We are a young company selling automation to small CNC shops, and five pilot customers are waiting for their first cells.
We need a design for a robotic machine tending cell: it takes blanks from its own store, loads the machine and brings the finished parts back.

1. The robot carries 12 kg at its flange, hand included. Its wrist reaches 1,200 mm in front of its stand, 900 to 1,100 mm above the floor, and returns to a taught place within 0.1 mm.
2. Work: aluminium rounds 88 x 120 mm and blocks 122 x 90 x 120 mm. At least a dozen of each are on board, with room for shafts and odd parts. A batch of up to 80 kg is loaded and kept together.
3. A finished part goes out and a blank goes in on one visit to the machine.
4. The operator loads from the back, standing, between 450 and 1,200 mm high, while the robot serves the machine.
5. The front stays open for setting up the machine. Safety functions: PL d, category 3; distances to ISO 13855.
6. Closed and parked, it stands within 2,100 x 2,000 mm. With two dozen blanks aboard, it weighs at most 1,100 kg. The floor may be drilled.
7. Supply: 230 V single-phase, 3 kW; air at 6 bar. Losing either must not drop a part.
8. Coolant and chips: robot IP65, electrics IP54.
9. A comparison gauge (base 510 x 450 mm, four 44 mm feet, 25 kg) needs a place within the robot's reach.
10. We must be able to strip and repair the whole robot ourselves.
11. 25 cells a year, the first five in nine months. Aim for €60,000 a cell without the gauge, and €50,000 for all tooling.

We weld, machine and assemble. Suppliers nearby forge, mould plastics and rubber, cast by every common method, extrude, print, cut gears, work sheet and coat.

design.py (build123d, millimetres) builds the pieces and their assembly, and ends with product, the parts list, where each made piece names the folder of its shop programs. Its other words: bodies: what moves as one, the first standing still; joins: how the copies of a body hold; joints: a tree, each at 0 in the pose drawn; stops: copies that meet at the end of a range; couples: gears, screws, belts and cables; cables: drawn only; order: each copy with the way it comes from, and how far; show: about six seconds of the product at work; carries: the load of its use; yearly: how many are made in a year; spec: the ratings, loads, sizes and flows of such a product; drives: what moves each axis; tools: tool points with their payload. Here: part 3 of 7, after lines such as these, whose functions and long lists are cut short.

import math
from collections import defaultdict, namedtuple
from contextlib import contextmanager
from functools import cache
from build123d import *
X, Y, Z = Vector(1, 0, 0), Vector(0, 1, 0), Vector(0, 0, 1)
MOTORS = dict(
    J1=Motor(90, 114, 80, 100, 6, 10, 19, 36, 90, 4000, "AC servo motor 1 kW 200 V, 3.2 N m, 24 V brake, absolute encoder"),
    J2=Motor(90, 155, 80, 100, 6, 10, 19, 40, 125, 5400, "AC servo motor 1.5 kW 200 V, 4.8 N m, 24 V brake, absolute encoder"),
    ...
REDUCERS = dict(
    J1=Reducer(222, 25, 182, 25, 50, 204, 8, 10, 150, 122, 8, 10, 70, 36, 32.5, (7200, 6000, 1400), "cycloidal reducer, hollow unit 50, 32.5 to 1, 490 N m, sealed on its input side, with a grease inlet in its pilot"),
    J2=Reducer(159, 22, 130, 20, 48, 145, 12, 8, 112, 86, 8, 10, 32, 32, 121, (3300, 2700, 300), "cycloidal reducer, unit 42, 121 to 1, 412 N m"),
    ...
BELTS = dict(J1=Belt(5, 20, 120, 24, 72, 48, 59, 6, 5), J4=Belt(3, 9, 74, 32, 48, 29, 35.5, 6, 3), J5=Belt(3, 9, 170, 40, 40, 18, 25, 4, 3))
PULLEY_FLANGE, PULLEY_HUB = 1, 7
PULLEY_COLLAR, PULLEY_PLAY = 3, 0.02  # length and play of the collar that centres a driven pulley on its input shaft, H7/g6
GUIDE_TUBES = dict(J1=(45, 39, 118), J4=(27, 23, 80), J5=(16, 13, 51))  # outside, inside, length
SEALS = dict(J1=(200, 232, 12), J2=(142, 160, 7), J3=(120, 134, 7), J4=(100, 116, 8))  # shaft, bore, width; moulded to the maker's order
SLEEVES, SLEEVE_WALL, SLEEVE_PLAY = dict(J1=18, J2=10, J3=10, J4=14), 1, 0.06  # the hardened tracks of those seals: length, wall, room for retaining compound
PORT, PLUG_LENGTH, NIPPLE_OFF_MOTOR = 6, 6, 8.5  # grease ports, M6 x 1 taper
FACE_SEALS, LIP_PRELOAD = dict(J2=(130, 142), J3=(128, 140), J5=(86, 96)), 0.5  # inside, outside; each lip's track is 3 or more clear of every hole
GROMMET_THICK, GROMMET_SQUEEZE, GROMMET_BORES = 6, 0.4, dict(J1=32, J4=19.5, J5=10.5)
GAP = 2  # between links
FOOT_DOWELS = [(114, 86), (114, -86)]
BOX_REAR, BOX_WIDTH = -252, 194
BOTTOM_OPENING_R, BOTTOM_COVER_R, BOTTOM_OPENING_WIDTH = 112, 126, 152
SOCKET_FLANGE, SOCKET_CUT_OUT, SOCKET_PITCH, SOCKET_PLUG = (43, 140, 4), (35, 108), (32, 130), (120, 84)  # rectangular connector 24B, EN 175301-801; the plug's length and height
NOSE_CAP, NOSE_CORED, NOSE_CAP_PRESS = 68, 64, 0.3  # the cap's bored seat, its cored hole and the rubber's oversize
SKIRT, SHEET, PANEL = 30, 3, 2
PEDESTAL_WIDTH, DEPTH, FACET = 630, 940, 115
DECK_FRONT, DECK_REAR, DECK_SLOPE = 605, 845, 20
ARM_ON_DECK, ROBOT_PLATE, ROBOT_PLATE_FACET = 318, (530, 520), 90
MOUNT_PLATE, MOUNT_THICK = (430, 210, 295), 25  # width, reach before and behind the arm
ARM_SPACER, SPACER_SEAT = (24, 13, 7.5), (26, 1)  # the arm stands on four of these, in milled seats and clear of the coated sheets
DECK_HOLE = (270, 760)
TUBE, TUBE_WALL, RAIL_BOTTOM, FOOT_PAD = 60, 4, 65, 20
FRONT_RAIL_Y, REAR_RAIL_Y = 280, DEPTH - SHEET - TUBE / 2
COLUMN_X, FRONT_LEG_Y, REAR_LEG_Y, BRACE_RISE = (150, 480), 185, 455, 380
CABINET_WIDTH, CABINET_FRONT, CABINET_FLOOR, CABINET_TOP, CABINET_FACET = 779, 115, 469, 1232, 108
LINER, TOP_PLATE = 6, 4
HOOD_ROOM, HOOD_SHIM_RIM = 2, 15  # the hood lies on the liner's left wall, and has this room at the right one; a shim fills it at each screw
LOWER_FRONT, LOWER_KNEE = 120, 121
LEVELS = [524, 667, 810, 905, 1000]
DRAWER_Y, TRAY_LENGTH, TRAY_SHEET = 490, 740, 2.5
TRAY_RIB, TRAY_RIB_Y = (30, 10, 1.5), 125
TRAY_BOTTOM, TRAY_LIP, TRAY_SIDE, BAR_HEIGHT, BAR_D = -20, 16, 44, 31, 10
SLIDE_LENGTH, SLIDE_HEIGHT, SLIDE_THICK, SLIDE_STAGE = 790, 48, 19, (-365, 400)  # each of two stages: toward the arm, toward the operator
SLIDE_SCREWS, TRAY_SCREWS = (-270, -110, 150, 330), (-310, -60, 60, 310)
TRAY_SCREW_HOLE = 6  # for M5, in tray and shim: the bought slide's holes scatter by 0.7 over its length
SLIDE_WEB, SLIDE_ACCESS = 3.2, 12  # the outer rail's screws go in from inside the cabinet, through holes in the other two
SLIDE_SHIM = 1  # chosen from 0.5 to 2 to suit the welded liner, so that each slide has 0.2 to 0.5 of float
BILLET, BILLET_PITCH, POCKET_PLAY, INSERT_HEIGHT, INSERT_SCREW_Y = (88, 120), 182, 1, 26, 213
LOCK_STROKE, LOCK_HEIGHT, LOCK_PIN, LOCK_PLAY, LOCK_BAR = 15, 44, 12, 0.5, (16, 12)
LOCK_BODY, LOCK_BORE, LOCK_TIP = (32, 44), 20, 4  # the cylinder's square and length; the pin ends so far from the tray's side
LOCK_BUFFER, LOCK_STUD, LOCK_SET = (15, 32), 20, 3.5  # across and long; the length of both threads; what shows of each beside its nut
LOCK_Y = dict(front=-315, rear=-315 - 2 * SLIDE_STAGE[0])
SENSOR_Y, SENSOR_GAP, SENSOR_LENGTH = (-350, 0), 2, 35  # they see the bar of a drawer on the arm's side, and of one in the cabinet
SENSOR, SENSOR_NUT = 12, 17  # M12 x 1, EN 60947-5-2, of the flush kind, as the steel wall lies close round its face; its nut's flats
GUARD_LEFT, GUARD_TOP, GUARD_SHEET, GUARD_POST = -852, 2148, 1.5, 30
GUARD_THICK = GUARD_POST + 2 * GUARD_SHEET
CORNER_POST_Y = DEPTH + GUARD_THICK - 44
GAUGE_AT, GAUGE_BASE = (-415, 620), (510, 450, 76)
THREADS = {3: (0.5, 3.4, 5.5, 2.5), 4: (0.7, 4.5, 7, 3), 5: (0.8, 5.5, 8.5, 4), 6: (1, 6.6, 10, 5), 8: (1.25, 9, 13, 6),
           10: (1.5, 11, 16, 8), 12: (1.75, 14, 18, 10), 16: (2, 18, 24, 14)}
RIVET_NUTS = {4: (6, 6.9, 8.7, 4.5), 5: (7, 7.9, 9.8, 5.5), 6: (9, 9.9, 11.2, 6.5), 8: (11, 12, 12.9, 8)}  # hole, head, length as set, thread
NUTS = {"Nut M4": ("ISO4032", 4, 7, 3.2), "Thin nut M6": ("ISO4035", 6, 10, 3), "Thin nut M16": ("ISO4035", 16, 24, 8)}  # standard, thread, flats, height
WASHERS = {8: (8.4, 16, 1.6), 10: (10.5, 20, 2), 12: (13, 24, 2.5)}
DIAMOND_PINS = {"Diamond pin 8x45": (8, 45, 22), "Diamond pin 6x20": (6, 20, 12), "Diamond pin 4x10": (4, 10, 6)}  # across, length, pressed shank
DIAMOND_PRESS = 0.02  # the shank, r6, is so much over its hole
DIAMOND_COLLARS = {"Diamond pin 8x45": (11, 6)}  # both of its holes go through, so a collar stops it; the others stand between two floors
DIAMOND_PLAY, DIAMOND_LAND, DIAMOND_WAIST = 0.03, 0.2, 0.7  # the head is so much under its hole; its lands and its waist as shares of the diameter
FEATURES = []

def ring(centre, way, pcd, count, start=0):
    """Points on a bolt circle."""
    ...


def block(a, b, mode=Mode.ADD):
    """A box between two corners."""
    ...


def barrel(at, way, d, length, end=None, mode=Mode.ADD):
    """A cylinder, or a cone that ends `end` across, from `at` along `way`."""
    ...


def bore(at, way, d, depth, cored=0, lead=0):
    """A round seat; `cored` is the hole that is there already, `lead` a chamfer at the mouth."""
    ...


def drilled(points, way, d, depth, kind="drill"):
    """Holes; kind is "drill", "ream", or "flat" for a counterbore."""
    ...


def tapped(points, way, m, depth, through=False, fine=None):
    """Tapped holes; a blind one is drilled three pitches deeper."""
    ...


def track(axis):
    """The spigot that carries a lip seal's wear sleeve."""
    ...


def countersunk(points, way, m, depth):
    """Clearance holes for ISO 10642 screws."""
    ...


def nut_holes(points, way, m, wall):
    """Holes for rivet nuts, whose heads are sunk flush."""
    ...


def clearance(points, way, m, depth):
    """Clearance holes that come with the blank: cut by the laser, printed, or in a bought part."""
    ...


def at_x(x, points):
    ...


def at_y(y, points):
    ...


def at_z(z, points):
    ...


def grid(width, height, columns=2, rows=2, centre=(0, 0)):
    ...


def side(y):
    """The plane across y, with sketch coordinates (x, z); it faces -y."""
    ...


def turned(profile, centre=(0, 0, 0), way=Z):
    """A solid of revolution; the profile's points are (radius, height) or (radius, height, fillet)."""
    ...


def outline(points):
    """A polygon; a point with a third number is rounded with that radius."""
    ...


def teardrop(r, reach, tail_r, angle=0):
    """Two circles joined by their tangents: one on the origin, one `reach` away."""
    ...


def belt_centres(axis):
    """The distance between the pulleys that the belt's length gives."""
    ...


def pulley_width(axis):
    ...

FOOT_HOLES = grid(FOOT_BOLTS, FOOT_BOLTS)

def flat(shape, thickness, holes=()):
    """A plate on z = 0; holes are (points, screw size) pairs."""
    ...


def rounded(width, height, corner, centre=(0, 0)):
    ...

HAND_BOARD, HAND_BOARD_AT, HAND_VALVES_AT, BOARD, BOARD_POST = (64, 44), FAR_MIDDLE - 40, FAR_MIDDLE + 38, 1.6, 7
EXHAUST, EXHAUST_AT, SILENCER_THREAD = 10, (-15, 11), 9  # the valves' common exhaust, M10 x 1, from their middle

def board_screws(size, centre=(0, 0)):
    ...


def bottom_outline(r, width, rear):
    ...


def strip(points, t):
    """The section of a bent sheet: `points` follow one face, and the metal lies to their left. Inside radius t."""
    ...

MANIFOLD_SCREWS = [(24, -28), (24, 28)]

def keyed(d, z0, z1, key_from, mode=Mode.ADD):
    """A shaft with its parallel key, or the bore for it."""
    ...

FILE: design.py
def pulley_blank(axis, teeth):
    """Flanges and teeth, from z = 0 up, with a groove on +x."""
    b, width = BELTS[axis], pulley_width(axis)
    tip = teeth * b.pitch / math.tau - 0.125 * b.pitch
    with BuildPart() as pulley:
        with BuildSketch():
            Circle(tip)
            with PolarLocations(tip, teeth):
                Rectangle(0.86 * b.pitch, 0.64 * b.pitch, mode=Mode.SUBTRACT)
        extrude(amount=width)
        for z in (0, width - PULLEY_FLANGE):
            barrel((0, 0, z), Z, 2 * tip + 4, PULLEY_FLANGE)
    return pulley.part


def make_motor_pulley(axis):
    d = MOTORS[axis].shaft
    with BuildPart() as pulley:
        add(pulley_blank(axis, BELTS[axis].motor_teeth))
        barrel((0, 0, 0), -Z, d + 12, PULLEY_HUB)
        keyed(d, -PULLEY_HUB, pulley_width(axis), -PULLEY_HUB, Mode.SUBTRACT)
        barrel((0, 0, -PULLEY_HUB / 2), Y, 4, d / 2 + 7, mode=Mode.SUBTRACT)
    return pulley.part


def make_input_pulley(axis):
    """z = 0 is the side away from the reducer; the screws are sunk, and the collar centres it on the shaft's end."""
    b, width, r = BELTS[axis], pulley_width(axis), REDUCERS[axis].shaft / 2
    with BuildPart() as pulley:
        add(pulley_blank(axis, b.input_teeth))
        add(turned([(r, 0), (r + PULLEY_COLLAR, 0), (r + PULLEY_COLLAR, PULLEY_COLLAR), (r + 0.5, PULLEY_COLLAR), (r, PULLEY_COLLAR - 0.5)], Z * width))
        barrel((0, 0, 0), Z, b.bore, width, mode=Mode.SUBTRACT)
        for p in ring((0, 0, 0), Z, b.pcd, b.n):
            clearance([p], -Z, b.m, width)
            barrel(p, Z, THREADS[b.m][2] + 0.4, b.m, mode=Mode.SUBTRACT)
    return pulley.part


def belt_point(axis, s, h=0):
    """The point `s` along the belt and `h` outside its pitch line; the driven pulley is on the origin, the motor on +x."""
    b, centres = BELTS[axis], belt_centres(axis)
    r1, r2 = b.input_teeth * b.pitch / math.tau, b.motor_teeth * b.pitch / math.tau
    a = math.asin((r1 - r2) / centres)
    run, wrap = centres * math.cos(a), r2 * (math.pi - 2 * a)
    if s < run:
        return (r1 + h) * math.sin(a) + s * math.cos(a), (r1 + h) * math.cos(a) - s * math.sin(a)
    if s < run + wrap:
        turn = math.pi / 2 - a - (s - run) / r2
        return centres + (r2 + h) * math.cos(turn), (r2 + h) * math.sin(turn)
    if s < 2 * run + wrap:
        s -= run + wrap
        return centres + (r2 + h) * math.sin(a) - s * math.cos(a), -(r2 + h) * math.cos(a) - s * math.sin(a)
    turn = a - math.pi / 2 - (s - 2 * run - wrap) / r1
    return (r1 + h) * math.cos(turn), (r1 + h) * math.sin(turn)


def pulley_turns(axis):
    """How far the driven pulley and the motor's are turned to take the belt's teeth."""
    teeth = [belt_point(axis, (k + 0.5) * BELTS[axis].pitch) for k in range(BELTS[axis].teeth)]
    (x1, y1), (x2, y2) = min(teeth), max(teeth)
    return math.degrees(math.atan2(y1, x1)), math.degrees(math.atan2(y2, x2 - belt_centres(axis)))


def make_belt(axis):
    b, p = BELTS[axis], BELTS[axis].pitch
    tooth = [(-0.3, -0.12), (-0.18, -0.5), (0.18, -0.5), (0.3, -0.12)]
    with BuildPart() as belt:
        with BuildSketch():
            add(teardrop(b.input_teeth * p / math.tau + 0.26 * p, belt_centres(axis), b.motor_teeth * p / math.tau + 0.26 * p))
            Polygon(*[belt_point(axis, (k + 0.5 + u) * p, h * p) for k in range(b.teeth) for u, h in tooth][::-1], align=None, mode=Mode.SUBTRACT)
        extrude(amount=b.width / 2, both=True)
    return belt.part


def make_lip_seal(axis):
    r, out, width = SEALS[axis][0] / 2, SEALS[axis][1] / 2, SEALS[axis][2]
    return turned([(r + 1.5, 0), (out, 0), (out, -width), (out - 2, -width), (out - 2, -2), (r + 3, -2), (r + 2, 1 - width), (r, 1.5 - width), (r, 2.5 - width)])


def make_wear_sleeve(axis):
    """Set in retaining compound, which also seals its seat, against the link at z = 0; the other end leads the seal's lip on."""
    r, bore_r, length = SEALS[axis][0] / 2, (track(axis) + SLEEVE_PLAY) / 2, SLEEVES[axis]
    return turned([(bore_r, 0), (r, 0), (r, length - 1.5), (r - 0.5, length), (bore_r, length)])


def make_face_seal(axis):
    """Its lip is drawn free, standing into the face that bends it."""
    inside, outside = (d / 2 for d in FACE_SEALS[axis])
    tip = GAP + LIP_PRELOAD
    return turned([(inside, 0), (outside, 0), (outside, 0.8), (inside + 2, 0.8), (outside, tip - 0.4), (outside - 0.4, tip), (inside, 1)])


def make_harness_grommet(axis):
    """It keeps the cores off the casting's edge and doesn't grip them: they slide and turn in its greased bore."""
    r, bore_r = (GUIDE_TUBES[axis][1] + GROMMET_SQUEEZE) / 2, GROMMET_BORES[axis] / 2
    edge = min(0.7 * (r - bore_r), 2.5)
    return turned([(bore_r, 0, edge), (r, 0), (r, GROMMET_THICK), (bore_r, GROMMET_THICK, edge)])


def make_o_ring(inside):
    with BuildPart() as o_ring:
        Torus(inside / 2 + 1, 1)
    return o_ring.part


def make_nose_cap():
    r = (NOSE_CAP + NOSE_CAP_PRESS) / 2
    return turned([(0, 0), (r, 0), (r, -7), (r - 0.7, -8), (r - 2.5, -8), (r - 2.5, -2), (0, -2)])


def device(width, height, depth, terminals=0):
    """A boxed unit on z = 0, with an ear and a row of terminals at each end of x."""
    with BuildPart() as unit:
        block((-width / 2, -height / 2, 0), (width / 2, height / 2, depth))
        chamfer(unit.edges().group_by(Axis.Z)[-1], 1.5)
        block((-width / 2 - 12, -6, 0), (width / 2 + 12, 6, 3))
        clearance([(s * (width / 2 + 6), 0, 3) for s in (-1, 1)], Z, 4, 3)
        if terminals:
            with Locations((0, 0, depth)):
                with GridLocations(width - 14, (height - 8) / terminals, 2, terminals):
                    Box(6, (height - 8) / terminals - 2, 8, mode=Mode.SUBTRACT)
    return unit.part


def make_harness_junction():
    return device(40, 26, 34, 3)


def make_hand_valves():
    """Two 5/2 valves under z = 0, and the outlet of the hand's umbilical above. They exhaust through the cover, outside the sealed forearm."""
    with BuildPart() as valves:
        block((-35, -20, 0), (35, 20, -8))
        for y in (-18, 1):
            block((-28, y, -8), (28, y + 17, -28))
        barrel((0, 0, 0), Z, 16, 14)
        barrel((*EXHAUST_AT, 0), -Z, EXHAUST, 7, mode=Mode.SUBTRACT)
        for s in (-1, 1):
            barrel((s * 30, 0, 0), -Z, 4, 8, mode=Mode.SUBTRACT)
    return valves.part


def screw_in(d, length, across, head):
    """A fitting whose hexagon stands on z = 0; `head` is the profile above the hexagon."""
    with BuildPart() as fitting:
        with BuildSketch():
            RegularPolygon(across / 2, 6, major_radius=False)
        extrude(amount=3)
        barrel((0, 0, 0), -Z, d, length)
        add(turned([(0, 3), *head]))
    return fitting.part


def make_exhaust_silencer():
    return screw_in(EXHAUST, SILENCER_THREAD, 13, [(5.5, 3), (4.5, 10, 2), (0, 10)])


def make_grease_nipple():
    return screw_in(PORT, PLUG_LENGTH, 7, [(2.4, 3), (2.4, 5), (3.2, 6.5), (2, 9), (0, 9)])


def make_drain_plug():
    return make_screw("Set", PORT, PLUG_LENGTH)


def make_hand_manifold():
    return device(2 * MANIFOLD_SCREWS[1][1] - 12, 24, 16)


def panel_fitting(thread, head, length, bore=0):
    """A fitting that is held in a panel's hole by a nut: its shoulder lies on z = 0."""
    with BuildPart() as fitting:
        with BuildSketch():
            RegularPolygon(head / 2, 6, major_radius=False)
        extrude(amount=4)
        barrel((0, 0, 0), Z, head - 3, length)
        barrel((0, 0, 0), -Z, thread, 14)
        if bore:
            barrel((0, 0, -14), Z, bore, length + 14, mode=Mode.SUBTRACT)
    return fitting.part


def make_machine_socket():
    """Its sealed flange lies on z = 0, with the plug latched on above it and the contacts' modules below."""
    (width, length, thick), (hood, height) = SOCKET_FLANGE, SOCKET_PLUG
    with BuildPart() as socket:
        add(flat(rounded(width, length, 4), thick, [(grid(*SOCKET_PITCH), 4)]))
        extrude(rounded(width, hood, 6), height, dir=Z)
        chamfer(socket.edges().group_by(Axis.Z)[-1], 4)
        barrel((0, 0, height), Z, 34, 18)
        extrude(rounded(SOCKET_CUT_OUT[0] - 1, SOCKET_CUT_OUT[1] - 1, 2), 14, dir=-Z)
    return socket.part


def make_air_bulkhead():
    return panel_fitting(12, 17, 14, 4)


PANEL_NUTS = {12: (17, 4), 20: (24, 5)}  # across the flats, height


def hexagon_nut(m, across, height):
    with BuildPart() as nut:
        with BuildSketch():
            RegularPolygon(across / 2, 6, major_radius=False)
            Circle(m / 2, mode=Mode.SUBTRACT)
        extrude(amount=height)
    return nut.part


def make_panel_nut(m):
    return hexagon_nut(m, *PANEL_NUTS[m])


def make_nut(name):
    return hexagon_nut(*NUTS[name][1:])


def make_rivet_nut(m):
    """As set, flush on z = 0."""
    hole, head, length, thread = RIVET_NUTS[m]
    neck = m / 2 + 0.35
    return turned([(neck, 0), (head / 2, 0), (hole / 2, (hole - head) / 2), (hole / 2, -length), (m / 2, -length), (m / 2, thread - length), (neck, thread - length)])


def make_washer(m):
    inside, outside, thick = WASHERS[m]
    return turned([(inside / 2, 0), (outside / 2, 0), (outside / 2, thick), (inside / 2, thick)])


@cache
def make_screw(kind, m, length):
    """The face that bears on the work lies on z = 0, and the shank points down."""
    pitch, _, head, key = THREADS[m]
    tip = [(0, -length), (m / 2 - 0.6 * pitch, -length), (m / 2, 0.6 * pitch - length)]
    heads = dict(Cap=[(m / 2, 0), (head / 2, 0), (head / 2, 0.9 * m), (head / 2 - 0.1 * m, m), (0, m)],
                 Button=[(m / 2, 0), (0.94 * m, 0), (0.94 * m, 0.1 * m), (0.75 * m, 0.35 * m), (0.42 * m, 0.55 * m), (0, 0.55 * m)],
                 Countersunk=[(m / 2, -0.62 * m), (1.12 * m, 0), (0, 0)], Set=[(m / 2, 0), (0, 0)])[kind]
    with BuildPart() as screw:
        add(turned(tip + heads))
        with BuildSketch(Plane.XY.offset(heads[-1][1])):
            RegularPolygon(key / 2 if kind == "Cap" else 0.28 * m, 6, major_radius=False)
        extrude(amount=-0.45 * m, mode=Mode.SUBTRACT)
    return screw.part


def make_dowel(d, length):
    return turned([(0, 0), (d / 2 - 0.5, 0), (d / 2, 0.8), (d / 2, length - 0.8), (d / 2 - 0.5, length), (0, length)])


def make_diamond_pin(name):
    """The shank stands on z = 0. The head is relieved along x, and bears on two lands."""
    d, length, shank = DIAMOND_PINS[name]
    r, land, waist = (d - DIAMOND_PLAY) / 2, DIAMOND_LAND * d / 2, DIAMOND_WAIST * d / 2
    edge, tight = math.sqrt(r * r - land * land), (d + DIAMOND_PRESS) / 2
    with BuildPart() as pin:
        add(turned([(0, 0), (tight - 0.5, 0), (tight, 0.8), (tight, shank), (r, shank), (r, length - 0.8), (r - 0.5, length), (0, length)]))
        with BuildSketch(Plane.XY.offset(shank)):
            with PolarLocations(0, 2):
                Polygon((waist, 0), (land, -edge), (d, -d), (d, d), (land, edge), align=None)
        extrude(amount=length - shank, mode=Mode.SUBTRACT)
        if name in DIAMOND_COLLARS:
            barrel((0, 0, shank), Z, *DIAMOND_COLLARS[name])
    return pin.part


def make_board_post():
    return turned([(1.6, 0), (3, 0), (3, BOARD_POST), (1.6, BOARD_POST)])


def make_hand_board():
    return flat(rounded(*HAND_BOARD, 2), BOARD, [(board_screws(HAND_BOARD), 3)])


# ================================================================ frame and pedestal
DECK = Plane((PEDESTAL_WIDTH / 2, 0, DECK_FRONT), x_dir=X, z_dir=Z.rotate(Axis.X, DECK_SLOPE))
SLOPE = math.tan(math.radians(DECK_SLOPE))
DECK_KNEE = (DECK_REAR - DECK_FRONT) / SLOPE
RAIL_TOP, RAIL_END = RAIL_BOTTOM + TUBE, PEDESTAL_WIDTH - SHEET
CABINET_POST_X = (GUARD_LEFT + TUBE / 2, -SHEET - TUBE / 2)
PEDESTAL_POST_X = (SHEET + TUBE / 2, RAIL_END - TUBE / 2 - 4)
REAR_FLANGE = 42
PANEL_SCREW_X, SHELF_SCREW_X, FLOOR_SCREW_X = (-740, -430, -120), (-760, -100), (-720, -390, -60)
WING_BOLT_Z, REAR_BOLT_Z = (190, 370), (630, DECK_REAR - 25)
TIE_FEET_Y, TOE_FOOT_Y, FOOT_TOP, FRAME_EARTH_Z = (FRONT_RAIL_Y + 45, REAR_RAIL_Y - 70), 110, 100, 232
FEET = [(CABINET_POST_X[0], y) for y in TIE_FEET_Y] + [(x, y) for x in COLUMN_X for y in (TOE_FOOT_Y, TIE_FEET_Y[1])]
ARM_BOLTS = [(x, y + ARM_ON_DECK) for x, y in FOOT_HOLES]
ARM_DOWELS = [(y, ARM_ON_DECK - x) for x, y in FOOT_DOWELS]
DECK_SCREWS = grid(248, 132, centre=(0, ARM_ON_DECK))  # in the reliefs under the arm's foot
ANCHOR_REACH, ANCHOR_PLATE, ANCHOR_TURNS = 140, 10, (180, 90, 90, 90, 90, 90)  # the feet's lugs
ROOF_SCREW_X = -815


def under_deck(y, depth=SHEET):
    """The height of a face that lies `depth` under the deck's top."""
    return min(DECK_FRONT + y * SLOPE - depth * math.hypot(1, SLOPE), DECK_REAR - depth)


def tube(axis, centre, low, high, start=0, end=0, size=(TUBE, TUBE, TUBE_WALL)):
    """A length of hollow section along "X", "Y" or "Z"; start and end are the slants of its cuts."""
    FEATURES.append(dict(kind="saw", axis=axis, centre=centre, low=low, high=high, start=start, end=end, size=size))
    plane, (w, h, wall) = {"X": Plane.YZ, "Y": Plane.ZX, "Z": Plane.XY}[axis], size
    plane = Plane(Vector(centre), x_dir=plane.x_dir, z_dir=plane.z_dir)
    with BuildSketch(plane.offset(low - h)) as section:
        RectangleRounded(w, h, 2 * wall)
        RectangleRounded(w - 2 * wall, h - 2 * wall, wall, mode=Mode.SUBTRACT)
    extrude(section.sketch, high - low + 2 * h, dir=plane.z_dir)
    for at, slant, keep in ((low, start, Keep.TOP), (high, end, Keep.BOTTOM)):
        split(bisect_by=Plane(plane.offset(at).origin, z_dir=plane.z_dir - plane.y_dir * math.tan(math.radians(slant))), keep=keep)


def make_base_rail():
    with BuildPart() as rail:
        tube("X", (0, 0, RAIL_BOTTOM + TUBE / 2), GUARD_LEFT, RAIL_END - 4)
        tapped([(x, TUBE / 2, RAIL_BOTTOM + TUBE / 2) for x in PANEL_SCREW_X], Y, 4, TUBE_WALL, True)
        tapped([(x, 0, RAIL_TOP) for x in SHELF_SCREW_X], Z, 4, TUBE_WALL, True)
    return rail.part


def make_top_rail():
    with BuildPart() as rail:
        tube("X", (0, 0, CABINET_FLOOR - TUBE / 2), GUARD_LEFT, -SHEET)
        tapped([(x, TUBE / 2, CABINET_FLOOR - TUBE / 2) for x in PANEL_SCREW_X], Y, 4, TUBE_WALL, True)
        nut_holes([(x, 0, CABINET_FLOOR) for x in FLOOR_SCREW_X], Z, 8, TUBE_WALL)
        tapped([(ROOF_SCREW_X, 0, CABINET_FLOOR)], Z, 4, TUBE_WALL, True)
    return rail.part


def make_cross_tie():
    with BuildPart() as tie:
        tube("Y", (0, 0, RAIL_BOTTOM + TUBE / 2), FRONT_RAIL_Y + TUBE / 2, REAR_RAIL_Y - TUBE / 2)
        drilled([(0, y, RAIL_BOTTOM) for y in TIE_FEET_Y], -Z, THREADS[16][1], TUBE_WALL)  # the feet's studs pass
    return tie.part


def make_toe():
    with BuildPart() as toe:
        tube("Y", (0, 0, RAIL_BOTTOM + TUBE / 2), SHEET, FRONT_RAIL_Y - TUBE / 2)
        drilled([(0, TOE_FOOT_Y, RAIL_BOTTOM)], -Z, THREADS[16][1], TUBE_WALL)
    return toe.part


def make_cabinet_post():
    with BuildPart() as post:
        tube("Z", (0, 0, 0), RAIL_TOP, CABINET_FLOOR - TUBE)
        nut_holes([(-TUBE / 2, 0, z) for z in WING_BOLT_Z], -X, 8, TUBE_WALL)
        tapped([(0, TUBE / 2, FRAME_EARTH_Z)], Y, 4, TUBE_WALL, True)  # the earth screw's seat is masked
    return post.part


def make_pedestal_post():
    with BuildPart() as post:
        tube("Z", (0, 0, 0), RAIL_TOP, DECK_REAR - 7)
        nut_holes([(0, TUBE / 2, z) for z in REAR_BOLT_Z], Y, 8, TUBE_WALL)
    return post.part


def leg(y):
    with BuildPart() as column_leg:
        tube("Z", (0, y, 0), RAIL_TOP, under_deck(y, SHEET + MOUNT_THICK), end=DECK_SLOPE)
    return column_leg.part


def make_front_leg():
    return leg(FRONT_LEG_Y)


def make_rear_leg():
    return leg(REAR_LEG_Y)


def make_brace():
    with BuildPart() as brace:
        tube("Z", (0, 0, 0), 0, BRACE_RISE * math.sqrt(2), -45, 45)
    return brace.part


def make_foot_pad():
    with BuildPart() as pad:
        extrude(rounded(TUBE - 10, TUBE + 20, 3), FOOT_PAD, dir=Z)
        tapped([(0, 0, FOOT_PAD)], Z, 16, FOOT_PAD, True)
    return pad.part


def make_levelling_foot():
    """A spanner reaches its hexagon under the skirt; it sets from 15 lower to 30 higher. The stud turns in its plate.
    Four of the six lugs stand out behind the cell and beside the wing, and each takes an M12 floor anchor on site."""
    with BuildPart() as foot:
        add(turned([(0, 0), (40, 0), (40, 4), (14, 11), (8, 11), (8, FOOT_TOP), (0, FOOT_TOP)]))
        extrude(teardrop(40, ANCHOR_REACH, 18), ANCHOR_PLATE, dir=Z)
        clearance([(ANCHOR_REACH, 0, ANCHOR_PLATE)], Z, 12, ANCHOR_PLATE)
        with BuildSketch(Plane.XY.offset(12)):
            RegularPolygon(12, 6, major_radius=False)
        extrude(amount=9)
    return foot.part


def belt_hatch():
    """The way to the base's bottom cover, the J1 belt and its motor from inside the pedestal"""
    return Pos(0, ARM_ON_DECK) * Rot(0, 0, -90) * bottom_outline(BOTTOM_COVER_R + 1, BOX_WIDTH - 6, BOX_REAR + 1)


def make_mounting_plate():
    """Its top lies on z = 0, under the deck. The seats are left bare, and once the frame is welded their spacers are chosen to end in one plane within 0.03."""
    width, before, behind = MOUNT_PLATE
    with BuildPart() as plate:
        block((-width / 2, ARM_ON_DECK - before, -MOUNT_THICK), (width / 2, ARM_ON_DECK + behind, 0))
        extrude(belt_hatch(), MOUNT_THICK, dir=-Z, mode=Mode.SUBTRACT)
        for x, y in ARM_BOLTS:
            bore((x, y, 0), Z, *SPACER_SEAT)
        tapped(at_z(0, ARM_BOLTS), Z, 12, MOUNT_THICK, True)
        drilled(at_z(0, ARM_DOWELS), Z, 8, MOUNT_THICK, "ream")
        tapped(at_z(0, DECK_SCREWS), Z, 6, MOUNT_THICK, True)
    return plate.part


def make_arm_spacer():
    outside, inside, height = ARM_SPACER
    return turned([(inside / 2, 0), (outside / 2, 0), (outside / 2, height), (inside / 2, height)])


def spacer_holes():
    with BuildSketch() as holes:
        with Locations(*ARM_BOLTS):
            Circle(SPACER_SEAT[0] / 2)
        with Locations(ARM_DOWELS[1]):  # for the diamond pin's collar
            Circle(DIAMOND_COLLARS["Diamond pin 8x45"][0] / 2 + 1)
    return holes.sketch


SERVICE_OPENING, SERVICE_AT = (330, 380), (255, 345)
SERVICE_SCREWS = grid(SERVICE_OPENING[0] + 24, SERVICE_OPENING[1] + 24, centre=SERVICE_AT)
REGULATOR_AT, REAR_GROMMETS = (505, 450), [(505, 330), (470, 330)]
UNIT_SCREWS = [(REGULATOR_AT[0] + s * 46, REGULATOR_AT[1]) for s in (-1, 1)]
# The scanner has three heads, which scan 290 above the floor. One hangs under the drawers and watches the open front; one looks round the pedestal's
# rear corner and watches the open right side and the loading place; one stands off the wing's rear end and watches its outer side. Their fields overlap.
# The wedge along the pedestal's right wall is reached only across a field, and is looked into from the pre-reset button before every start
SCAN_HEIGHT, SCANNER_BEAM, SCANNER_OUT, SCANNER_R, SCANNER_SHEET = 290, 70, 160, 40, 5
SCANNER_PLACES = dict(front=Pos(-730, LOWER_FRONT, SCAN_HEIGHT + SCANNER_BEAM) * Rot(180), right=Pos(528, DEPTH, SCAN_HEIGHT - SCANNER_BEAM),
                      wing=Pos(GUARD_LEFT - GUARD_THICK, CORNER_POST_Y, SCAN_HEIGHT - SCANNER_BEAM) * Rot(0, 0, 90))
SCANNER_FEET, SCANNER_BRACKET_SCREWS, FRONT_GROMMET = [(-25, 0), (25, 0)], [(0, -26), (0, -50)], (-730, 340)


def scanner_screws(head):
    return [(SCANNER_PLACES[head] * Pos(p)).position for p in at_y(0, SCANNER_BRACKET_SCREWS)]


def make_pedestal_shell():
    """One strip, folded round the plan; its top edge follows the deck."""
    plan = [Vector(*p) for p in [(0, FACET + 45), (0, FACET), (FACET, 0), (PEDESTAL_WIDTH - FACET, 0), (PEDESTAL_WIDTH, FACET), (PEDESTAL_WIDTH, DEPTH), (0, DEPTH)]]
    runs = [(b - a).normalized() for a, b in zip(plan, plan[1:])]
    turns = [0] + [a.get_angle(b) for a, b in zip(runs, runs[1:])] + [0]
    backs = [2 * SHEET * math.tan(math.radians(turn / 2)) for turn in turns]
    rear_top = DECK_REAR - REAR_FLANGE - 1
    with BuildPart() as shell:
        for i, run in enumerate(runs):
            a, b = plan[i] + run * backs[i], plan[i + 1] - run * backs[i + 1]
            length, last = (b - a).length, i == len(runs) - 1
            top = [(length, rear_top), (0, rear_top)] if last else [(length, under_deck(b.Y)), (0, under_deck(a.Y))]
            if a.Y < DECK_KNEE < b.Y:
                top.insert(1, (DECK_KNEE - a.Y, DECK_REAR - SHEET - 0.2))
            with BuildSketch(Plane(a, x_dir=run, z_dir=run.cross(Z))):
                add(outline([(0, SKIRT), (length, SKIRT)] + top))
            extrude(amount=SHEET, dir=Z.cross(run))
            if not last:
                height = rear_top if i == len(runs) - 2 else min(under_deck(b.Y), under_deck((plan[i + 1] + runs[i + 1] * backs[i + 1]).Y))
                with BuildSketch(Plane(b, x_dir=Z.cross(run), z_dir=run)):
                    add(outline([(0, SKIRT), (SHEET, SKIRT), (SHEET, height), (0, height)]))
                revolve(axis=Axis(b + Z.cross(run) * 2 * SHEET, Z), revolution_arc=turns[i + 1])
        with BuildSketch(side(DEPTH)):
            with Locations(SERVICE_AT):
                RectangleRounded(*SERVICE_OPENING, 15)
            with Locations(*REAR_GROMMETS):
                Circle(8)
        extrude(amount=SHEET, mode=Mode.SUBTRACT)
        clearance([(x, DEPTH, REAR_BOLT_Z[0]) for x in PEDESTAL_POST_X], Y, 8, SHEET)
        nut_holes(at_y(DEPTH, SERVICE_SCREWS + UNIT_SCREWS), Y, 4, SHEET)
        nut_holes(scanner_screws("right"), Y, 5, SHEET)
    return shell.part


def make_service_door():
    with BuildPart() as door:
        add(flat(rounded(SERVICE_OPENING[0] + 48, SERVICE_OPENING[1] + 48, 10, SERVICE_AT), PANEL, [(SERVICE_SCREWS, 4)]))
        with BuildSketch():
            with Locations((SERVICE_AT[0], SERVICE_AT[1] + 90)):
                with GridLocations(110, 16, 2, 6):
                    SlotOverall(90, 5)
        extrude(amount=PANEL, mode=Mode.SUBTRACT)
    return door.part


def make_deck():
    facet_back, half = FACET * math.hypot(1, SLOPE), PEDESTAL_WIDTH / 2
    with BuildPart() as deck:
        with BuildSketch(Plane.YZ):
            add(strip([(DEPTH, DECK_REAR - REAR_FLANGE), (DEPTH, DECK_REAR), (DECK_KNEE, DECK_REAR), (0, DECK_FRONT)], SHEET))
        extrude(amount=PEDESTAL_WIDTH, dir=X)
        with BuildSketch(DECK):
            for s in (-1, 1):
                add(outline([(s * half, 0), (s * half, facet_back), (s * (half - FACET), 0)][::s]))
        extrude(amount=SHEET + 1, both=True, mode=Mode.SUBTRACT)
        extrude(DECK * belt_hatch(), SHEET, dir=-DECK.z_dir, mode=Mode.SUBTRACT)
        extrude(DECK * spacer_holes(), SHEET, dir=-DECK.z_dir, mode=Mode.SUBTRACT)
        clearance([DECK.from_local_coords(p) for p in DECK_SCREWS], DECK.z_dir, 6, SHEET)
        clearance([DECK.from_local_coords(ARM_DOWELS[0])], DECK.z_dir, 8, SHEET)
        clearance([(x, DEPTH, REAR_BOLT_Z[1]) for x in PEDESTAL_POST_X], Y, 8, SHEET)
        barrel((*DECK_HOLE, DECK_REAR), -Z, 50, SHEET, mode=Mode.SUBTRACT)
    return deck.part


def make_robot_plate():
    (w, h), cut = (v / 2 for v in ROBOT_PLATE), ROBOT_PLATE_FACET
    corners = [(cut - w, -h), (w - cut, -h), (w, cut - h), (w, h - cut), (w - cut, h), (cut - w, h), (-w, h - cut), (-w, cut - h)]
    return flat(outline([(x, y + ARM_ON_DECK) for x, y in corners]) - belt_hatch() - spacer_holes(), SHEET, [(DECK_SCREWS, 6), (ARM_DOWELS[:1], 8)])


def make_grommet(hole, bore, sheet):
    """Sits in a sheet whose outer face is z = 0."""
    return turned([(bore / 2, 2), (hole / 2 + 3, 2), (hole / 2 + 3, 0), (hole / 2, 0), (hole / 2, -sheet), (hole / 2 + 1, -sheet), (hole / 2 - 0.5, -sheet - 2), (bore / 2, -sheet - 2)])


LOWER_PANEL_Y = LOWER_FRONT + 32


def make_lower_panel():
    with BuildPart() as panel:
        with BuildSketch(Plane.YZ.offset(GUARD_LEFT + 1)):
            add(strip([(LOWER_FRONT + 55, CABINET_FLOOR), (LOWER_FRONT, CABINET_FLOOR), (LOWER_FRONT, LOWER_KNEE), (LOWER_FRONT + LOWER_KNEE - SKIRT, SKIRT)], SHEET))
        extrude(amount=-GUARD_LEFT - 2, dir=X)
        nut_holes([(x, LOWER_PANEL_Y, CABINET_FLOOR) for x in FLOOR_SCREW_X], Z, 5, SHEET)
        nut_holes(scanner_screws("front"), -Y, 5, SHEET)
        barrel(at_y(LOWER_FRONT, [FRONT_GROMMET])[0], Y, 16, SHEET, mode=Mode.SUBTRACT)
    return panel.part

# ================================================================ controls
# The bay under the cabinet is shut all round, to IP54: by its pan and front, the wing, the roof, the cabinet's floor and the gasketed rear panel.
# The joints that aren't welded are bedded in sealant. The switchgear stands just behind the rear panel, and the controllers lie beyond it.
BAY_FLOOR, BAY_WALL, BAY_LIP, BAY_LAP = RAIL_TOP - 12, -11, 22, 18  # the pan's underside and its wall's outer face; the front laps the frame
CONTROLLER_FACE = 760  # their sockets look through the window in the electrical plate
CONTROLLERS = {"Arm controller": ((425, 430, 100), (-300, CONTROLLER_FACE - 215)), "Gauge controller": ((200, 330, 110), (-650, CONTROLLER_FACE - 165))}  # size, place on the shelf
# On the electrical plate: height, width, depth, terminals in a row, and where it sits.
SWITCHGEAR = {"Breaker": ((84, 36, 70, 2), -762), "Mains filter": ((100, 56, 50, 3), -708), "Terminal strip": ((60, 90, 44, 10), -627), "Power supply": ((110, 50, 100, 4), -549),
              "Safety relay": ((100, 135, 110, 12), -448), "Logic controller": ((90, 110, 80, 10), -317), "Network switch": ((100, 34, 80, 2), -237), "Valve block": ((70, 110, 50, 5), -135)}
GEAR_SHEET = 4  # the shelf and the electrical plate
SHELF_TOP = RAIL_TOP + GEAR_SHEET
SWITCHGEAR_Z, PLATE_Y, PLATE_X, PLATE_TOP, PLATE_FOOT = 330, CONTROLLER_FACE + 20, (-785, -72), 400, 76
PLATE_WINDOW = (-760, -218, 143, 256)  # the controllers come out through it
PLATE_SCREWS = [(x, PLATE_Y + 62) for x in (-708, -610, -165, -105)]  # under the shallow units, where a driver passes
DRAWER_BOARD, DRAWER_BOARDS_AT, EARTH_AT = (100, 64), [(-181, 200), (-109, 200)], (-662, 274)  # a board for the front pins, and one for the rear
FAN_AT, INLET_AT, PANEL_EARTH_AT, FAN_SCREWS, FILTER_THICK = (-140, 325), (-640, 195), (-620, 275), 105, 10
PANEL_GASKET, PANEL_FOAM, PANEL_BAND, PANEL_SPACER = 4, 6, 30, 8  # the gap under the rear panel, the foam that is squeezed into it, its width, and the spacers in it
PANEL_Y = DEPTH - SHEET + PANEL_GASKET + SHEET
GLANDS_AT = dict(mains=(662, 330), stop=(700, 422), link=(740, 422))  # in the pan's wall; their cables leave under the pedestal's skirt
ENTRY_AT = (-818, 601)  # the membrane plate in the bay's roof
ENTRY_LANES, ENTRY_ROWS = dict(sensor=(-12, 3), tube=(0, 4), switch=(12, 3)), range(-61, 48, 12)  # from its middle; across and diameter
ENTRY_END = dict(breaker=(-12, 61, 7), gauge=(0, 61, 7), mains=(12, 61, 9))
# The plates in the pan's wall and in the wing: where each lead passes, along y from the middle, and its diameter.
WALL_ENTRY_AT, WALL_LEADS = (520, 189), dict(arm=(-50, 22), front=(-20, 5), right=(-6, 5), pressure=(8, 3), stop=(22, 4), supply=(36, 6), air=(50, 6))
WING_ENTRY_AT, WING_LEADS = (720, 300), dict(data=(-42, 5), screen=(-30, 4), lamp=(-18, 4), stop=(-6, 4), mode=(6, 5), pendant=(18, 5), earth=(30, 3), scanner=(42, 5))
ENTRIES = {"Cable entry": ((40, 142), SHEET, [(x, y, d) for x, d in ENTRY_LANES.values() for y in ENTRY_ROWS] + list(ENTRY_END.values())),
           "Wall entry": ((142, 40), PANEL, [(y, 0, d) for y, d in WALL_LEADS.values()]),
           "Wing entry": ((108, 24), GUARD_SHEET, [(y, 0, d) for y, d in WING_LEADS.values()])}  # size, sheet, holes


def controller_screws(name):
    (width, _, _), (x, y) = CONTROLLERS[name]
    return [(x, y + s * (CONTROLLERS[name][0][1] / 2 + 6)) for s in (-1, 1)]


def switchgear_screws(name):
    (height, *_), x = SWITCHGEAR[name]
    return [(x, SWITCHGEAR_Z + s * (height / 2 + 6)) for s in (-1, 1)]


def make_controller(name):
    width, depth, height = CONTROLLERS[name][0]
    return device(depth, width, height)


def make_switchgear(name):
    return device(*SWITCHGEAR[name][0])


def make_shelf():
    front, rear = FRONT_RAIL_Y - TUBE / 2 + 8, REAR_RAIL_Y + TUBE / 2 - 8
    with BuildPart() as shelf:
        add(flat(rounded(710, rear - front, 5, (-430, (front + rear) / 2)), GEAR_SHEET, [([(x, y) for x in SHELF_SCREW_X for y in (FRONT_RAIL_Y, REAR_RAIL_Y)], 4)]))
        tapped(at_z(GEAR_SHEET, [p for name in CONTROLLERS for p in controller_screws(name)] + PLATE_SCREWS), Z, 4, GEAR_SHEET, True)
    return shelf.part


def board_plane(at):
    """On the electrical plate, with the board's inlet plug at the bottom."""
    return Plane((at[0], PLATE_Y, at[1]), x_dir=Z, z_dir=Y)


def make_electrical_plate():
    """Stands on the shelf by its foot, and carries the switchgear on the face y = PLATE_Y."""
    (left, right), back, (x0, x1, z0, z1) = PLATE_X, PLATE_Y - GEAR_SHEET, PLATE_WINDOW
    with BuildPart() as plate:
        with BuildSketch(Plane.YZ.offset(left)):
            add(strip([(back, PLATE_TOP), (back, SHELF_TOP), (PLATE_Y + PLATE_FOOT, SHELF_TOP)], GEAR_SHEET))
        extrude(amount=right - left, dir=X)
        extrude(side(PLATE_Y) * rounded(x1 - x0, z1 - z0, 6, ((x0 + x1) / 2, (z0 + z1) / 2)), GEAR_SHEET, dir=-Y, mode=Mode.SUBTRACT)
        clearance(at_z(SHELF_TOP + GEAR_SHEET, PLATE_SCREWS), Z, 4, GEAR_SHEET)
        tapped(at_y(PLATE_Y, [p for name in SWITCHGEAR for p in switchgear_screws(name)] + [EARTH_AT]), Y, 4, GEAR_SHEET, True)
        tapped([board_plane(at).from_local_coords(p) for at in DRAWER_BOARDS_AT for p in board_screws(DRAWER_BOARD)], Y, 3, GEAR_SHEET, True)
    return plate.part


def make_bay_pan():
    """The bay's floor and right wall, welded between the front and the rear frame; its lip takes the sealant under the cabinet's floor."""
    front, top = FRONT_RAIL_Y + TUBE / 2, CABINET_FLOOR - 0.5
    with BuildPart() as bay:
        with BuildSketch(side(front)):
            add(strip([(GUARD_LEFT + TUBE, BAY_FLOOR), (BAY_WALL, BAY_FLOOR), (BAY_WALL, top), (BAY_WALL - BAY_LIP, top)], PANEL))
        extrude(amount=REAR_RAIL_Y - FRONT_RAIL_Y - TUBE, dir=Y)
        with BuildSketch(Plane.YZ.offset(BAY_WALL)) as holes:
            add(rounded(*ENTRIES["Wall entry"][0], 6, WALL_ENTRY_AT))
            with Locations(*GLANDS_AT.values()):
                Circle(10.25)
        extrude(holes.sketch, PANEL, dir=-X, mode=Mode.SUBTRACT)
    return bay.part


def make_bay_front():
    """Drawn lying: y is its height on the frame."""
    left, right, low, high = GUARD_LEFT + TUBE - BAY_LAP, -SHEET - TUBE + BAY_LAP, RAIL_TOP - BAY_LAP, CABINET_FLOOR - TUBE + BAY_LAP
    return flat(rounded(right - left, high - low, 5, ((left + right) / 2, (low + high) / 2)), PANEL)


def make_earth_tag():
    with BuildPart() as tag:
        extrude(teardrop(4.5, 14, 3), 1, dir=Z)
        barrel((0, 0, 0), Z, 4.3, 1, mode=Mode.SUBTRACT)
    return tag.part


def make_drawer_board():
    return flat(rounded(*DRAWER_BOARD, 2), BOARD, [(board_screws(DRAWER_BOARD), 3)])


REAR_PANEL_SCREWS = [(x, z) for x in PANEL_SCREW_X for z in (RAIL_BOTTOM + TUBE / 2, CABINET_FLOOR - TUBE / 2)]


def vent_screws(at):
    return grid(FAN_SCREWS, FAN_SCREWS, centre=at)


def make_rear_panel():
    with BuildPart() as panel:
        add(flat(rounded(-GUARD_LEFT - 4, CABINET_FLOOR - SKIRT - 2, 3, (GUARD_LEFT / 2, (CABINET_FLOOR + SKIRT) / 2)), SHEET, [(REAR_PANEL_SCREWS + vent_screws(FAN_AT) + vent_screws(INLET_AT) + [PANEL_EARTH_AT], 4)]))
        with BuildSketch():
            for y in range(-48, 49, 12):  # finger guards of the fan and the inlet
                with Locations(*[(x, z + y) for x, z in (FAN_AT, INLET_AT)]):
                    SlotOverall(round(2 * math.sqrt(57 ** 2 - y * y)), 6)
        extrude(amount=SHEET, mode=Mode.SUBTRACT)
    return panel.part


def make_rear_gasket():
    """Drawn as cut. It is stuck to the rear panel, and holds the spacers that the screws draw the panel onto."""
    (left, right), low, high = CABINET_POST_X, RAIL_BOTTOM + TUBE / 2, CABINET_FLOOR - TUBE / 2
    middle = ((left + right) / 2, (low + high) / 2)
    with BuildPart() as seal:
        with BuildSketch():
            add(rounded(right - left + PANEL_BAND, high - low + PANEL_BAND, 10, middle))
            add(rounded(right - left - PANEL_BAND, high - low - PANEL_BAND, 5, middle), mode=Mode.SUBTRACT)
            with Locations(*REAR_PANEL_SCREWS):
                Circle(PANEL_SPACER / 2 - 0.15, mode=Mode.SUBTRACT)
        extrude(amount=PANEL_FOAM)
    return seal.part


def make_panel_spacer():
    return turned([(2.15, 0), (PANEL_SPACER / 2, 0), (PANEL_SPACER / 2, PANEL_GASKET), (2.15, PANEL_GASKET)])


def make_fan():
    with BuildPart() as fan:
        with BuildSketch():
            RectangleRounded(120, 120, 6)
            Circle(57, mode=Mode.SUBTRACT)
            Circle(22)
            with PolarLocations(39, 7):
                Rectangle(40, 12, rotation=20)
            with Locations(*vent_screws((0, 0))):
                Circle(2, mode=Mode.SUBTRACT)
        extrude(amount=25)
    return fan.part


def make_air_filter():
    with BuildPart() as frame:
        add(flat(rounded(124, 124, 6), FILTER_THICK, [(vent_screws((0, 0)), 4)]))
        barrel((0, 0, 0), Z, 116, FILTER_THICK - 3, mode=Mode.SUBTRACT)
        with BuildSketch():
            with GridLocations(1, 9, 1, 9):
                Rectangle(84, 6)
        extrude(amount=FILTER_THICK, mode=Mode.SUBTRACT)
    return frame.part


def make_bay_roof():
    """Shuts the bay between the wing and the cabinet; its edges are bedded in sealant."""
    left, right, front = GUARD_LEFT + 0.5, -CABINET_WIDTH - 0.5, LOWER_FRONT + 55.5
    shape = rounded(right - left, DEPTH - 0.5 - front, 1, ((left + right) / 2, (DEPTH - 0.5 + front) / 2)) - rounded(*ENTRIES["Cable entry"][0], 6, ENTRY_AT)
    return flat(shape, SHEET, [([(ROOF_SCREW_X, y) for y in (FRONT_RAIL_Y, REAR_RAIL_Y)], 4)])


def make_entry(name):
    """Snaps into a sheet whose outer face is z = 0, and shuts round each lead."""
    (width, length), sheet, holes = ENTRIES[name]
    with BuildPart() as entry:
        extrude(rounded(width + 8, length + 8, 10), 3, dir=Z)
        extrude(rounded(width, length, 6), sheet, dir=-Z)
        extrude(Plane.XY.offset(-sheet) * rounded(width + 2, length + 2, 7), 2, dir=-Z)
        with BuildSketch():
            for x, y, d in holes:
                with Locations((x, y)):
                    Circle(d / 2)
        extrude(amount=6, both=True, mode=Mode.SUBTRACT)
    return entry.part


def make_cable_gland():
    return panel_fitting(20, 24, 24, 10)


def make_scanner_bracket():
    """Its leg lies on y = 0, and the head stands on z = 0."""
    with BuildPart() as bracket:
        with BuildSketch(Plane.YZ):
            add(strip([(SCANNER_OUT + SCANNER_R, 0), (0, 0), (0, -62)], SCANNER_SHEET))
        extrude(amount=SCANNER_R, both=True)
        with BuildSketch():
            add(outline([(-SCANNER_R, -1), (SCANNER_R, -1), *[(s * SCANNER_R, SCANNER_OUT + SCANNER_R - 2, SCANNER_R - 4) for s in (1, -1)]]))
        extrude(amount=70, both=True, mode=Mode.INTERSECT)
        clearance([(x, SCANNER_OUT + y, 0) for x, y in SCANNER_FEET], Z, 5, SCANNER_SHEET)
        clearance(at_y(0, SCANNER_BRACKET_SCREWS), -Y, 5, SCANNER_SHEET)
    return bracket.part


def make_safety_scanner():
    """Stands on z = 0, with its plug toward -y; the beam leaves by the cone."""
    r = SCANNER_R - 2
    with BuildPart() as scanner:
        add(turned([(0, 0), (r, 0), (r, 50, 3), (r - 10, 52), (r, 86), (r, 94, 3), (0, 94)]))
        block((-14, -r - 12, 6), (14, 0, 34))
        for x, y in SCANNER_FEET:
            barrel((x, y, 0), Z, 5, 10, mode=Mode.SUBTRACT)
    return scanner.part


def make_filter_regulator():
    with BuildPart() as unit:
        add(device(80, 44, 50))
        barrel((18, -22, 26), -Y, 36, 70)  # bowl
        barrel((18, 22, 26), Y, 30, 36)  # knob
        barrel((18, 0, 50), Z, 38, 14)  # pressure gauge
    return unit.part


# ================================================================ cabinet and drawers
CABINET_MIDDLE = -CABINET_WIDTH / 2
LINER_LEFT, LINER_RIGHT = SHEET - CABINET_WIDTH, -SHEET - HOOD_ROOM
LINER_MIDDLE, INNER_HALF = (LINER_LEFT + LINER_RIGHT) / 2, (LINER_RIGHT - LINER_LEFT) / 2 - LINER
TRAY_HALF = INNER_HALF - SLIDE_THICK - SLIDE_SHIM
TRAY_FROM_HOOD = CABINET_WIDTH + LINER_MIDDLE - TRAY_HALF
CEILING = CABINET_TOP - SHEET
WALL_TOP = CEILING - SHEET
TOP_FRONT = CABINET_FRONT + CABINET_FACET - 4
TOP_SCREWS = grid(CABINET_WIDTH - 100, 620, centre=(CABINET_MIDDLE, 590))
HOOD_SCREWS = [(420, CABINET_FLOOR + 18), (800, CABINET_FLOOR + 18)]
LOCK_SPOTS = [(DRAWER_Y + y, z + LOCK_HEIGHT) for z in LEVELS for y in LOCK_Y.values()]
LOCK_SCREWS = [(y, z + s * (LOCK_BODY[0] / 2 + 6)) for y, z in LOCK_SPOTS for s in (-1, 1)]
SENSOR_SPOTS = [(DRAWER_Y + y, z + LOCK_HEIGHT) for z in LEVELS for y in SENSOR_Y]
GAUGE_FOOT = 44


def cabinet_side(bottom, top):
    step = [(TOP_FRONT, top)] if top > WALL_TOP else []
    return outline([(CABINET_FRONT, bottom), (DEPTH, bottom), (DEPTH, top), *step, (TOP_FRONT, WALL_TOP), (CABINET_FRONT, WALL_TOP - TOP_FRONT + CABINET_FRONT)])


def liner_wall(x, out):
    """x is its outer face, which looks along `out`."""
    with BuildPart() as wall:
        with BuildSketch(Plane.YZ.offset(x)):
            add(cabinet_side(CABINET_FLOOR + LINER, WALL_TOP))
        extrude(amount=LINER, dir=-out)
        tapped([(x, DRAWER_Y + y, z) for z in LEVELS for y in SLIDE_SCREWS], out, 5, LINER, True)
        tapped(at_x(x, HOOD_SCREWS), out, 5, LINER, True)
        if out.X < 0:
            drilled(at_x(x, LOCK_SPOTS), out, LOCK_PIN + 0.5, LINER)
            tapped(at_x(x, LOCK_SCREWS), out, 4, LINER, True)
            tapped(at_x(x, SENSOR_SPOTS), out, SENSOR, LINER, True, fine=1)
    return wall.part


def make_left_wall():
    return liner_wall(LINER_LEFT, -X)


def make_right_wall():
    return liner_wall(LINER_RIGHT, X)


def make_cabinet_floor():
    top = CABINET_FLOOR + LINER
    with BuildPart() as floor:
        block((LINER_LEFT, CABINET_FRONT, CABINET_FLOOR), (LINER_RIGHT, DEPTH, top))
        countersunk([(x, y, top) for x in FLOOR_SCREW_X for y in (FRONT_RAIL_Y, REAR_RAIL_Y)], Z, 8, LINER)
        countersunk([(x, LOWER_PANEL_Y, top) for x in FLOOR_SCREW_X], Z, 5, LINER)
    return floor.part


def make_cabinet_ceiling():
    with BuildPart() as ceiling:
        block((LINER_LEFT + LINER, TOP_FRONT, CEILING - LINER), (LINER_RIGHT - LINER, DEPTH, CEILING))
        tapped(at_z(CEILING, TOP_SCREWS), Z, 5, LINER, True)
    return ceiling.part


def make_hood():
    with BuildPart() as hood:
        with BuildSketch(side(DEPTH)):
            add(strip([(0, CABINET_FLOOR), (0, CABINET_TOP), (-CABINET_WIDTH, CABINET_TOP), (-CABINET_WIDTH, CABINET_FLOOR)], SHEET))
        extrude(amount=DEPTH - CABINET_FRONT, dir=-Y)
        with BuildSketch(Plane.YZ):
            add(cabinet_side(CABINET_FLOOR, CABINET_TOP))
        extrude(amount=CABINET_WIDTH, dir=-X, mode=Mode.INTERSECT)
        clearance(at_z(CABINET_TOP, TOP_SCREWS), Z, 5, SHEET)
        clearance(at_x(0, HOOD_SCREWS), X, 5, SHEET)
        for points, m in ((HOOD_SCREWS, 5), (LOCK_SCREWS, 4), (LOCK_SPOTS, LOCK_PIN), (SENSOR_SPOTS, SENSOR)):
            clearance(at_x(-CABINET_WIDTH, points), -X, m, SHEET)
    return hood.part


def make_hood_shim():
    """Chosen from 1 to 3 thick to suit the welded liner. Drawn lying: y is its height. It slides up under the hood's edge, and stands out below it as a grip."""
    drop = HOOD_SCREWS[0][1] - CABINET_FLOOR
    return flat(rounded(2 * HOOD_SHIM_RIM, drop + 2 * HOOD_SHIM_RIM, 3, (0, -drop / 2)), HOOD_ROOM, [([(0, 0)], 5)])


def make_top_plate():
    with BuildPart() as plate:
        extrude(rounded(CABINET_WIDTH - 14, DEPTH - TOP_FRONT - 10, 3, (CABINET_MIDDLE, (DEPTH + TOP_FRONT + 8) / 2)), TOP_PLATE, dir=Z)
        for x, y in GAUGE_ANCHORS:  # sockets that keep the gauge's feet
            barrel((GAUGE_AT[0] + x, GAUGE_AT[1] + y, 0), Z, GAUGE_FOOT + 1, TOP_PLATE, mode=Mode.SUBTRACT)
        countersunk(at_z(TOP_PLATE, TOP_SCREWS), Z, 5, TOP_PLATE)
    return plate.part


def slide_member(length, web, flanges, height, lug, stops, holes):
    """One rail of a two-way slide along y; x runs from the wall toward the tray. Its lug meets the stops of the rail before."""
    front, rear, lug_y = -TRAY_LENGTH / 2, length - TRAY_LENGTH / 2, (SLIDE_LENGTH - TRAY_LENGTH - sum(SLIDE_STAGE)) / 2
    with BuildPart() as rail:
        block((web[0], front, -height / 2), (web[1], rear, height / 2))
        for s, end, stage in zip((-1, 1), (front, rear), SLIDE_STAGE):
            block((flanges[0], front, s * height / 2), (flanges[1], rear, s * (height / 2 - 3)))
            if stops:
                block((web[1], end, -5), (web[1] + 3, lug_y + stage + s * 7, 5))
        if lug:
            block((lug, lug_y - 7, -5), (web[0], lug_y + 7, 5))
        for y, d in holes:
            barrel((web[0], y, 0), X, d, web[1] - web[0], mode=Mode.SUBTRACT)
    return rail.part


def make_slide_outer():
    with BuildPart() as rail:
        add(slide_member(SLIDE_LENGTH, (0, SLIDE_WEB), (0, 13), SLIDE_HEIGHT, 0, True, []))
        countersunk([(SLIDE_WEB, y, 0) for y in SLIDE_SCREWS], X, 5, SLIDE_WEB)
    return rail.part


SLIDE_PLACES = [Pos(-INNER_HALF), Pos(INNER_HALF) * Rot(0, 180)]


def make_slide_carriers():
    access = [(y - stage, SLIDE_ACCESS) for y in SLIDE_SCREWS for stage in (0, *SLIDE_STAGE) if abs(y - stage) < TRAY_LENGTH / 2]
    rail = slide_member(SLIDE_LENGTH, (7, 9.5), (SLIDE_WEB + 0.2, 16), SLIDE_HEIGHT - 6.2, SLIDE_WEB + 0.5, True, access)
    with BuildPart() as carriers:
        with Locations(*SLIDE_PLACES):
            add(rail)
    return carriers.part


def make_slide_inner():
    return slide_member(TRAY_LENGTH, (16, SLIDE_THICK), (9.7, SLIDE_THICK), SLIDE_HEIGHT - 12.4, 10, False, [(y, 5) for y in TRAY_SCREWS] + [(y, SLIDE_ACCESS) for y in SLIDE_SCREWS])


def make_slide_shim():
    with BuildPart() as shim:
        extrude(rounded(2 * TRAY_SCREWS[-1] + 30, 28, 3), SLIDE_SHIM, dir=Z)
        for y in TRAY_SCREWS:
            barrel((y, 0, 0), Z, TRAY_SCREW_HOLE, SLIDE_SHIM, mode=Mode.SUBTRACT)
    return shim.part


def flange(plane, a, b, t, height, inside=None):
    """Folds a square flange up from the edge a to b of a sheet that lies on `plane`, to the right of that edge; the inside radius is t unless given."""
    a, b, r = plane.from_local_coords(a), plane.from_local_coords(b), inside or t
    run = (b - a).normalized()
    profile = Plane(a, x_dir=run.cross(plane.z_dir), z_dir=-run)
    with BuildSketch(profile) as section:
        with BuildLine():
            RadiusArc((0, 0), (r + t, r + t), -r - t)
            Polyline((r + t, r + t), (r + t, height), (r, height), (r, r + t))
            RadiusArc((r, r + t), (0, t), r)
            Line((0, t), (0, 0))
        make_face()
    extrude(section.sketch, (b - a).length, dir=run)


def inset(points, by):
    """A polygon whose corners run anticlockwise, made smaller all round."""
    points = [Vector(*p[:2]) for p in points]
    lefts = [Z.cross((b - a).normalized()) for a, b in zip(points, points[1:] + points[:1])]
    return [tuple(p + (a + b) * (by / (1 + a.dot(b))))[:2] for p, a, b in zip(points, lefts[-1:] + lefts, lefts)]


def pan(plane, corners, t, heights, inside=None):
    """A sheet on `plane` with a flange on each side; corners are its outside sizes."""
    base = inset(corners, t + (inside or t))
    with BuildSketch(plane) as floor:
        Polygon(*base, align=None)
    extrude(floor.sketch, t, dir=plane.z_dir)
    points = [Vector(*p) for p in base]
    runs = [(b - a).normalized() for a, b in zip(points, points[1:] + points[:1])]
    reliefs = [t * (a.dot(b) > 0.1) for a, b in zip(runs[-1:] + runs, runs)]  # blunt corners need one
    for k, (run, height) in enumerate(zip(runs, heights)):
        after = (k + 1) % len(runs)
        flange(plane, points[k] + run * reliefs[k], points[after] - run * reliefs[after], t, height, inside)


def rectangle(x0, x1, y0, y1):
    return [(x0, y0), (x1, y0), (x1, y1), (x0, y1)]


BAR_SCREWS = [(s * (TRAY_LENGTH / 2 - 12), BAR_HEIGHT) for s in (-1, 1)]
INSERT_SCREWS = [(s * INSERT_SCREW_Y, BAR_HEIGHT) for s in (-1, 1)]
TRAY_FLOOR = TRAY_BOTTOM + TRAY_SHEET


def make_tray():
    """z = 0 is the middle of its slides."""
    half, side_height, lip = TRAY_LENGTH / 2, TRAY_SIDE - TRAY_BOTTOM, TRAY_LIP - TRAY_BOTTOM
    with BuildPart() as tray:
        pan(Plane.XY.offset(TRAY_BOTTOM), rectangle(-TRAY_HALF, TRAY_HALF, -half, half), TRAY_SHEET, [lip, side_height, lip, side_height])
        with BuildSketch(Plane.YZ):
            for s in (-1, 1):
                add(outline([(s * half, TRAY_SIDE - 9), (s * half, TRAY_SIDE), (s * (half - 14), TRAY_SIDE)][::s]))
        extrude(amount=TRAY_HALF, both=True, mode=Mode.SUBTRACT)
        for s in (-1, 1):
            for y in TRAY_SCREWS:
                barrel((s * TRAY_HALF, y, 0), -X * s, TRAY_SCREW_HOLE, TRAY_SHEET, mode=Mode.SUBTRACT)
            clearance(at_x(s * TRAY_HALF, BAR_SCREWS), X * s, 6, TRAY_SHEET)
            nut_holes(at_x(s * (TRAY_HALF - TRAY_SHEET), INSERT_SCREWS), -X * s, 6, TRAY_SHEET)
    return tray.part


LOCK_NUT, STRIKER_HEAD = NUTS["Thin nut M6"][3], 6  # the striker is a cap screw M6
LOCK_BAR_ENDS = (LOCK_Y["front"] + LOCK_PIN / 2 + LOCK_PLAY + LOCK_BUFFER[1] + LOCK_SET + LOCK_NUT, LOCK_Y["rear"] - LOCK_PIN / 2 - LOCK_PLAY - STRIKER_HEAD - LOCK_SET - LOCK_NUT)


def make_lock_bar():
    (width, height), (front, rear) = LOCK_BAR, LOCK_BAR_ENDS
    with BuildPart() as bar:
        block((-width / 2, front, -height / 2), (width / 2, rear, height / 2))
        for y, way in ((front, -Y), (rear, Y)):
            tapped([Y * y], way, 6, LOCK_STUD - LOCK_NUT + 2)
    return bar.part


def make_lock_buffer():
    """Its foot lies on z = 0, with the stud below; the steel cap meets the pin."""
    r, length = LOCK_BUFFER[0] / 2, LOCK_BUFFER[1]
    return turned([(0, -LOCK_STUD), (2.4, -LOCK_STUD), (3, 0.6 - LOCK_STUD), (3, 0), (r, 0), (r, 2), (r - 0.5, 2), (r - 0.5, length - 2), (r, length - 2), (r, length, 0.5), (0, length)])


def make_tray_rib():
    """Two of these keep the floor's sag under 2 at 80 kg."""
    with BuildPart() as rib:
        tube("X", (0, 0, TRAY_BOTTOM - TRAY_RIB[1] / 2), 6 - TRAY_HALF, TRAY_HALF - 6, size=TRAY_RIB)
    return rib.part


def make_pull_bar():
    half = TRAY_HALF - TRAY_SHEET
    with BuildPart() as bar:
        barrel((-half, 0, 0), X, BAR_D, 2 * half)
        for s in (-1, 1):
            tapped([(s * half, 0, 0)], X * s, 6, 14)
    return bar.part


INSERT_HALF, INSERT_TOP = TRAY_HALF - TRAY_SHEET - 0.5, TRAY_SIDE - TRAY_FLOOR - 3
INSERT_HOLES = [(y, z - TRAY_FLOOR) for y, z in INSERT_SCREWS]


def pocket_plate(pockets):
    """Its ends are folded down to stand on the tray's floor, z = 0, and its sides up, to be screwed to the tray's."""
    x, y, under = INSERT_HALF - 2 * PANEL, TRAY_LENGTH / 2 - 22, INSERT_HEIGHT - PANEL
    with BuildPart() as plate:
        block((-x, -y, under), (x, y, INSERT_HEIGHT))
        for s in (-1, 1):
            flange(Plane.XY.offset(under), (s * x, -s * y), (s * x, s * y), PANEL, INSERT_TOP - under)
            flange(Plane((0, 0, INSERT_HEIGHT), x_dir=X, z_dir=-Z), (s * x, s * y), (-s * x, s * y), PANEL, INSERT_HEIGHT)
            clearance(at_x(s * INSERT_HALF, INSERT_HOLES), X * s, 6, PANEL)
        extrude(Plane.XY.offset(INSERT_HEIGHT) * pockets, PANEL, dir=-Z, mode=Mode.SUBTRACT)
    return plate.part
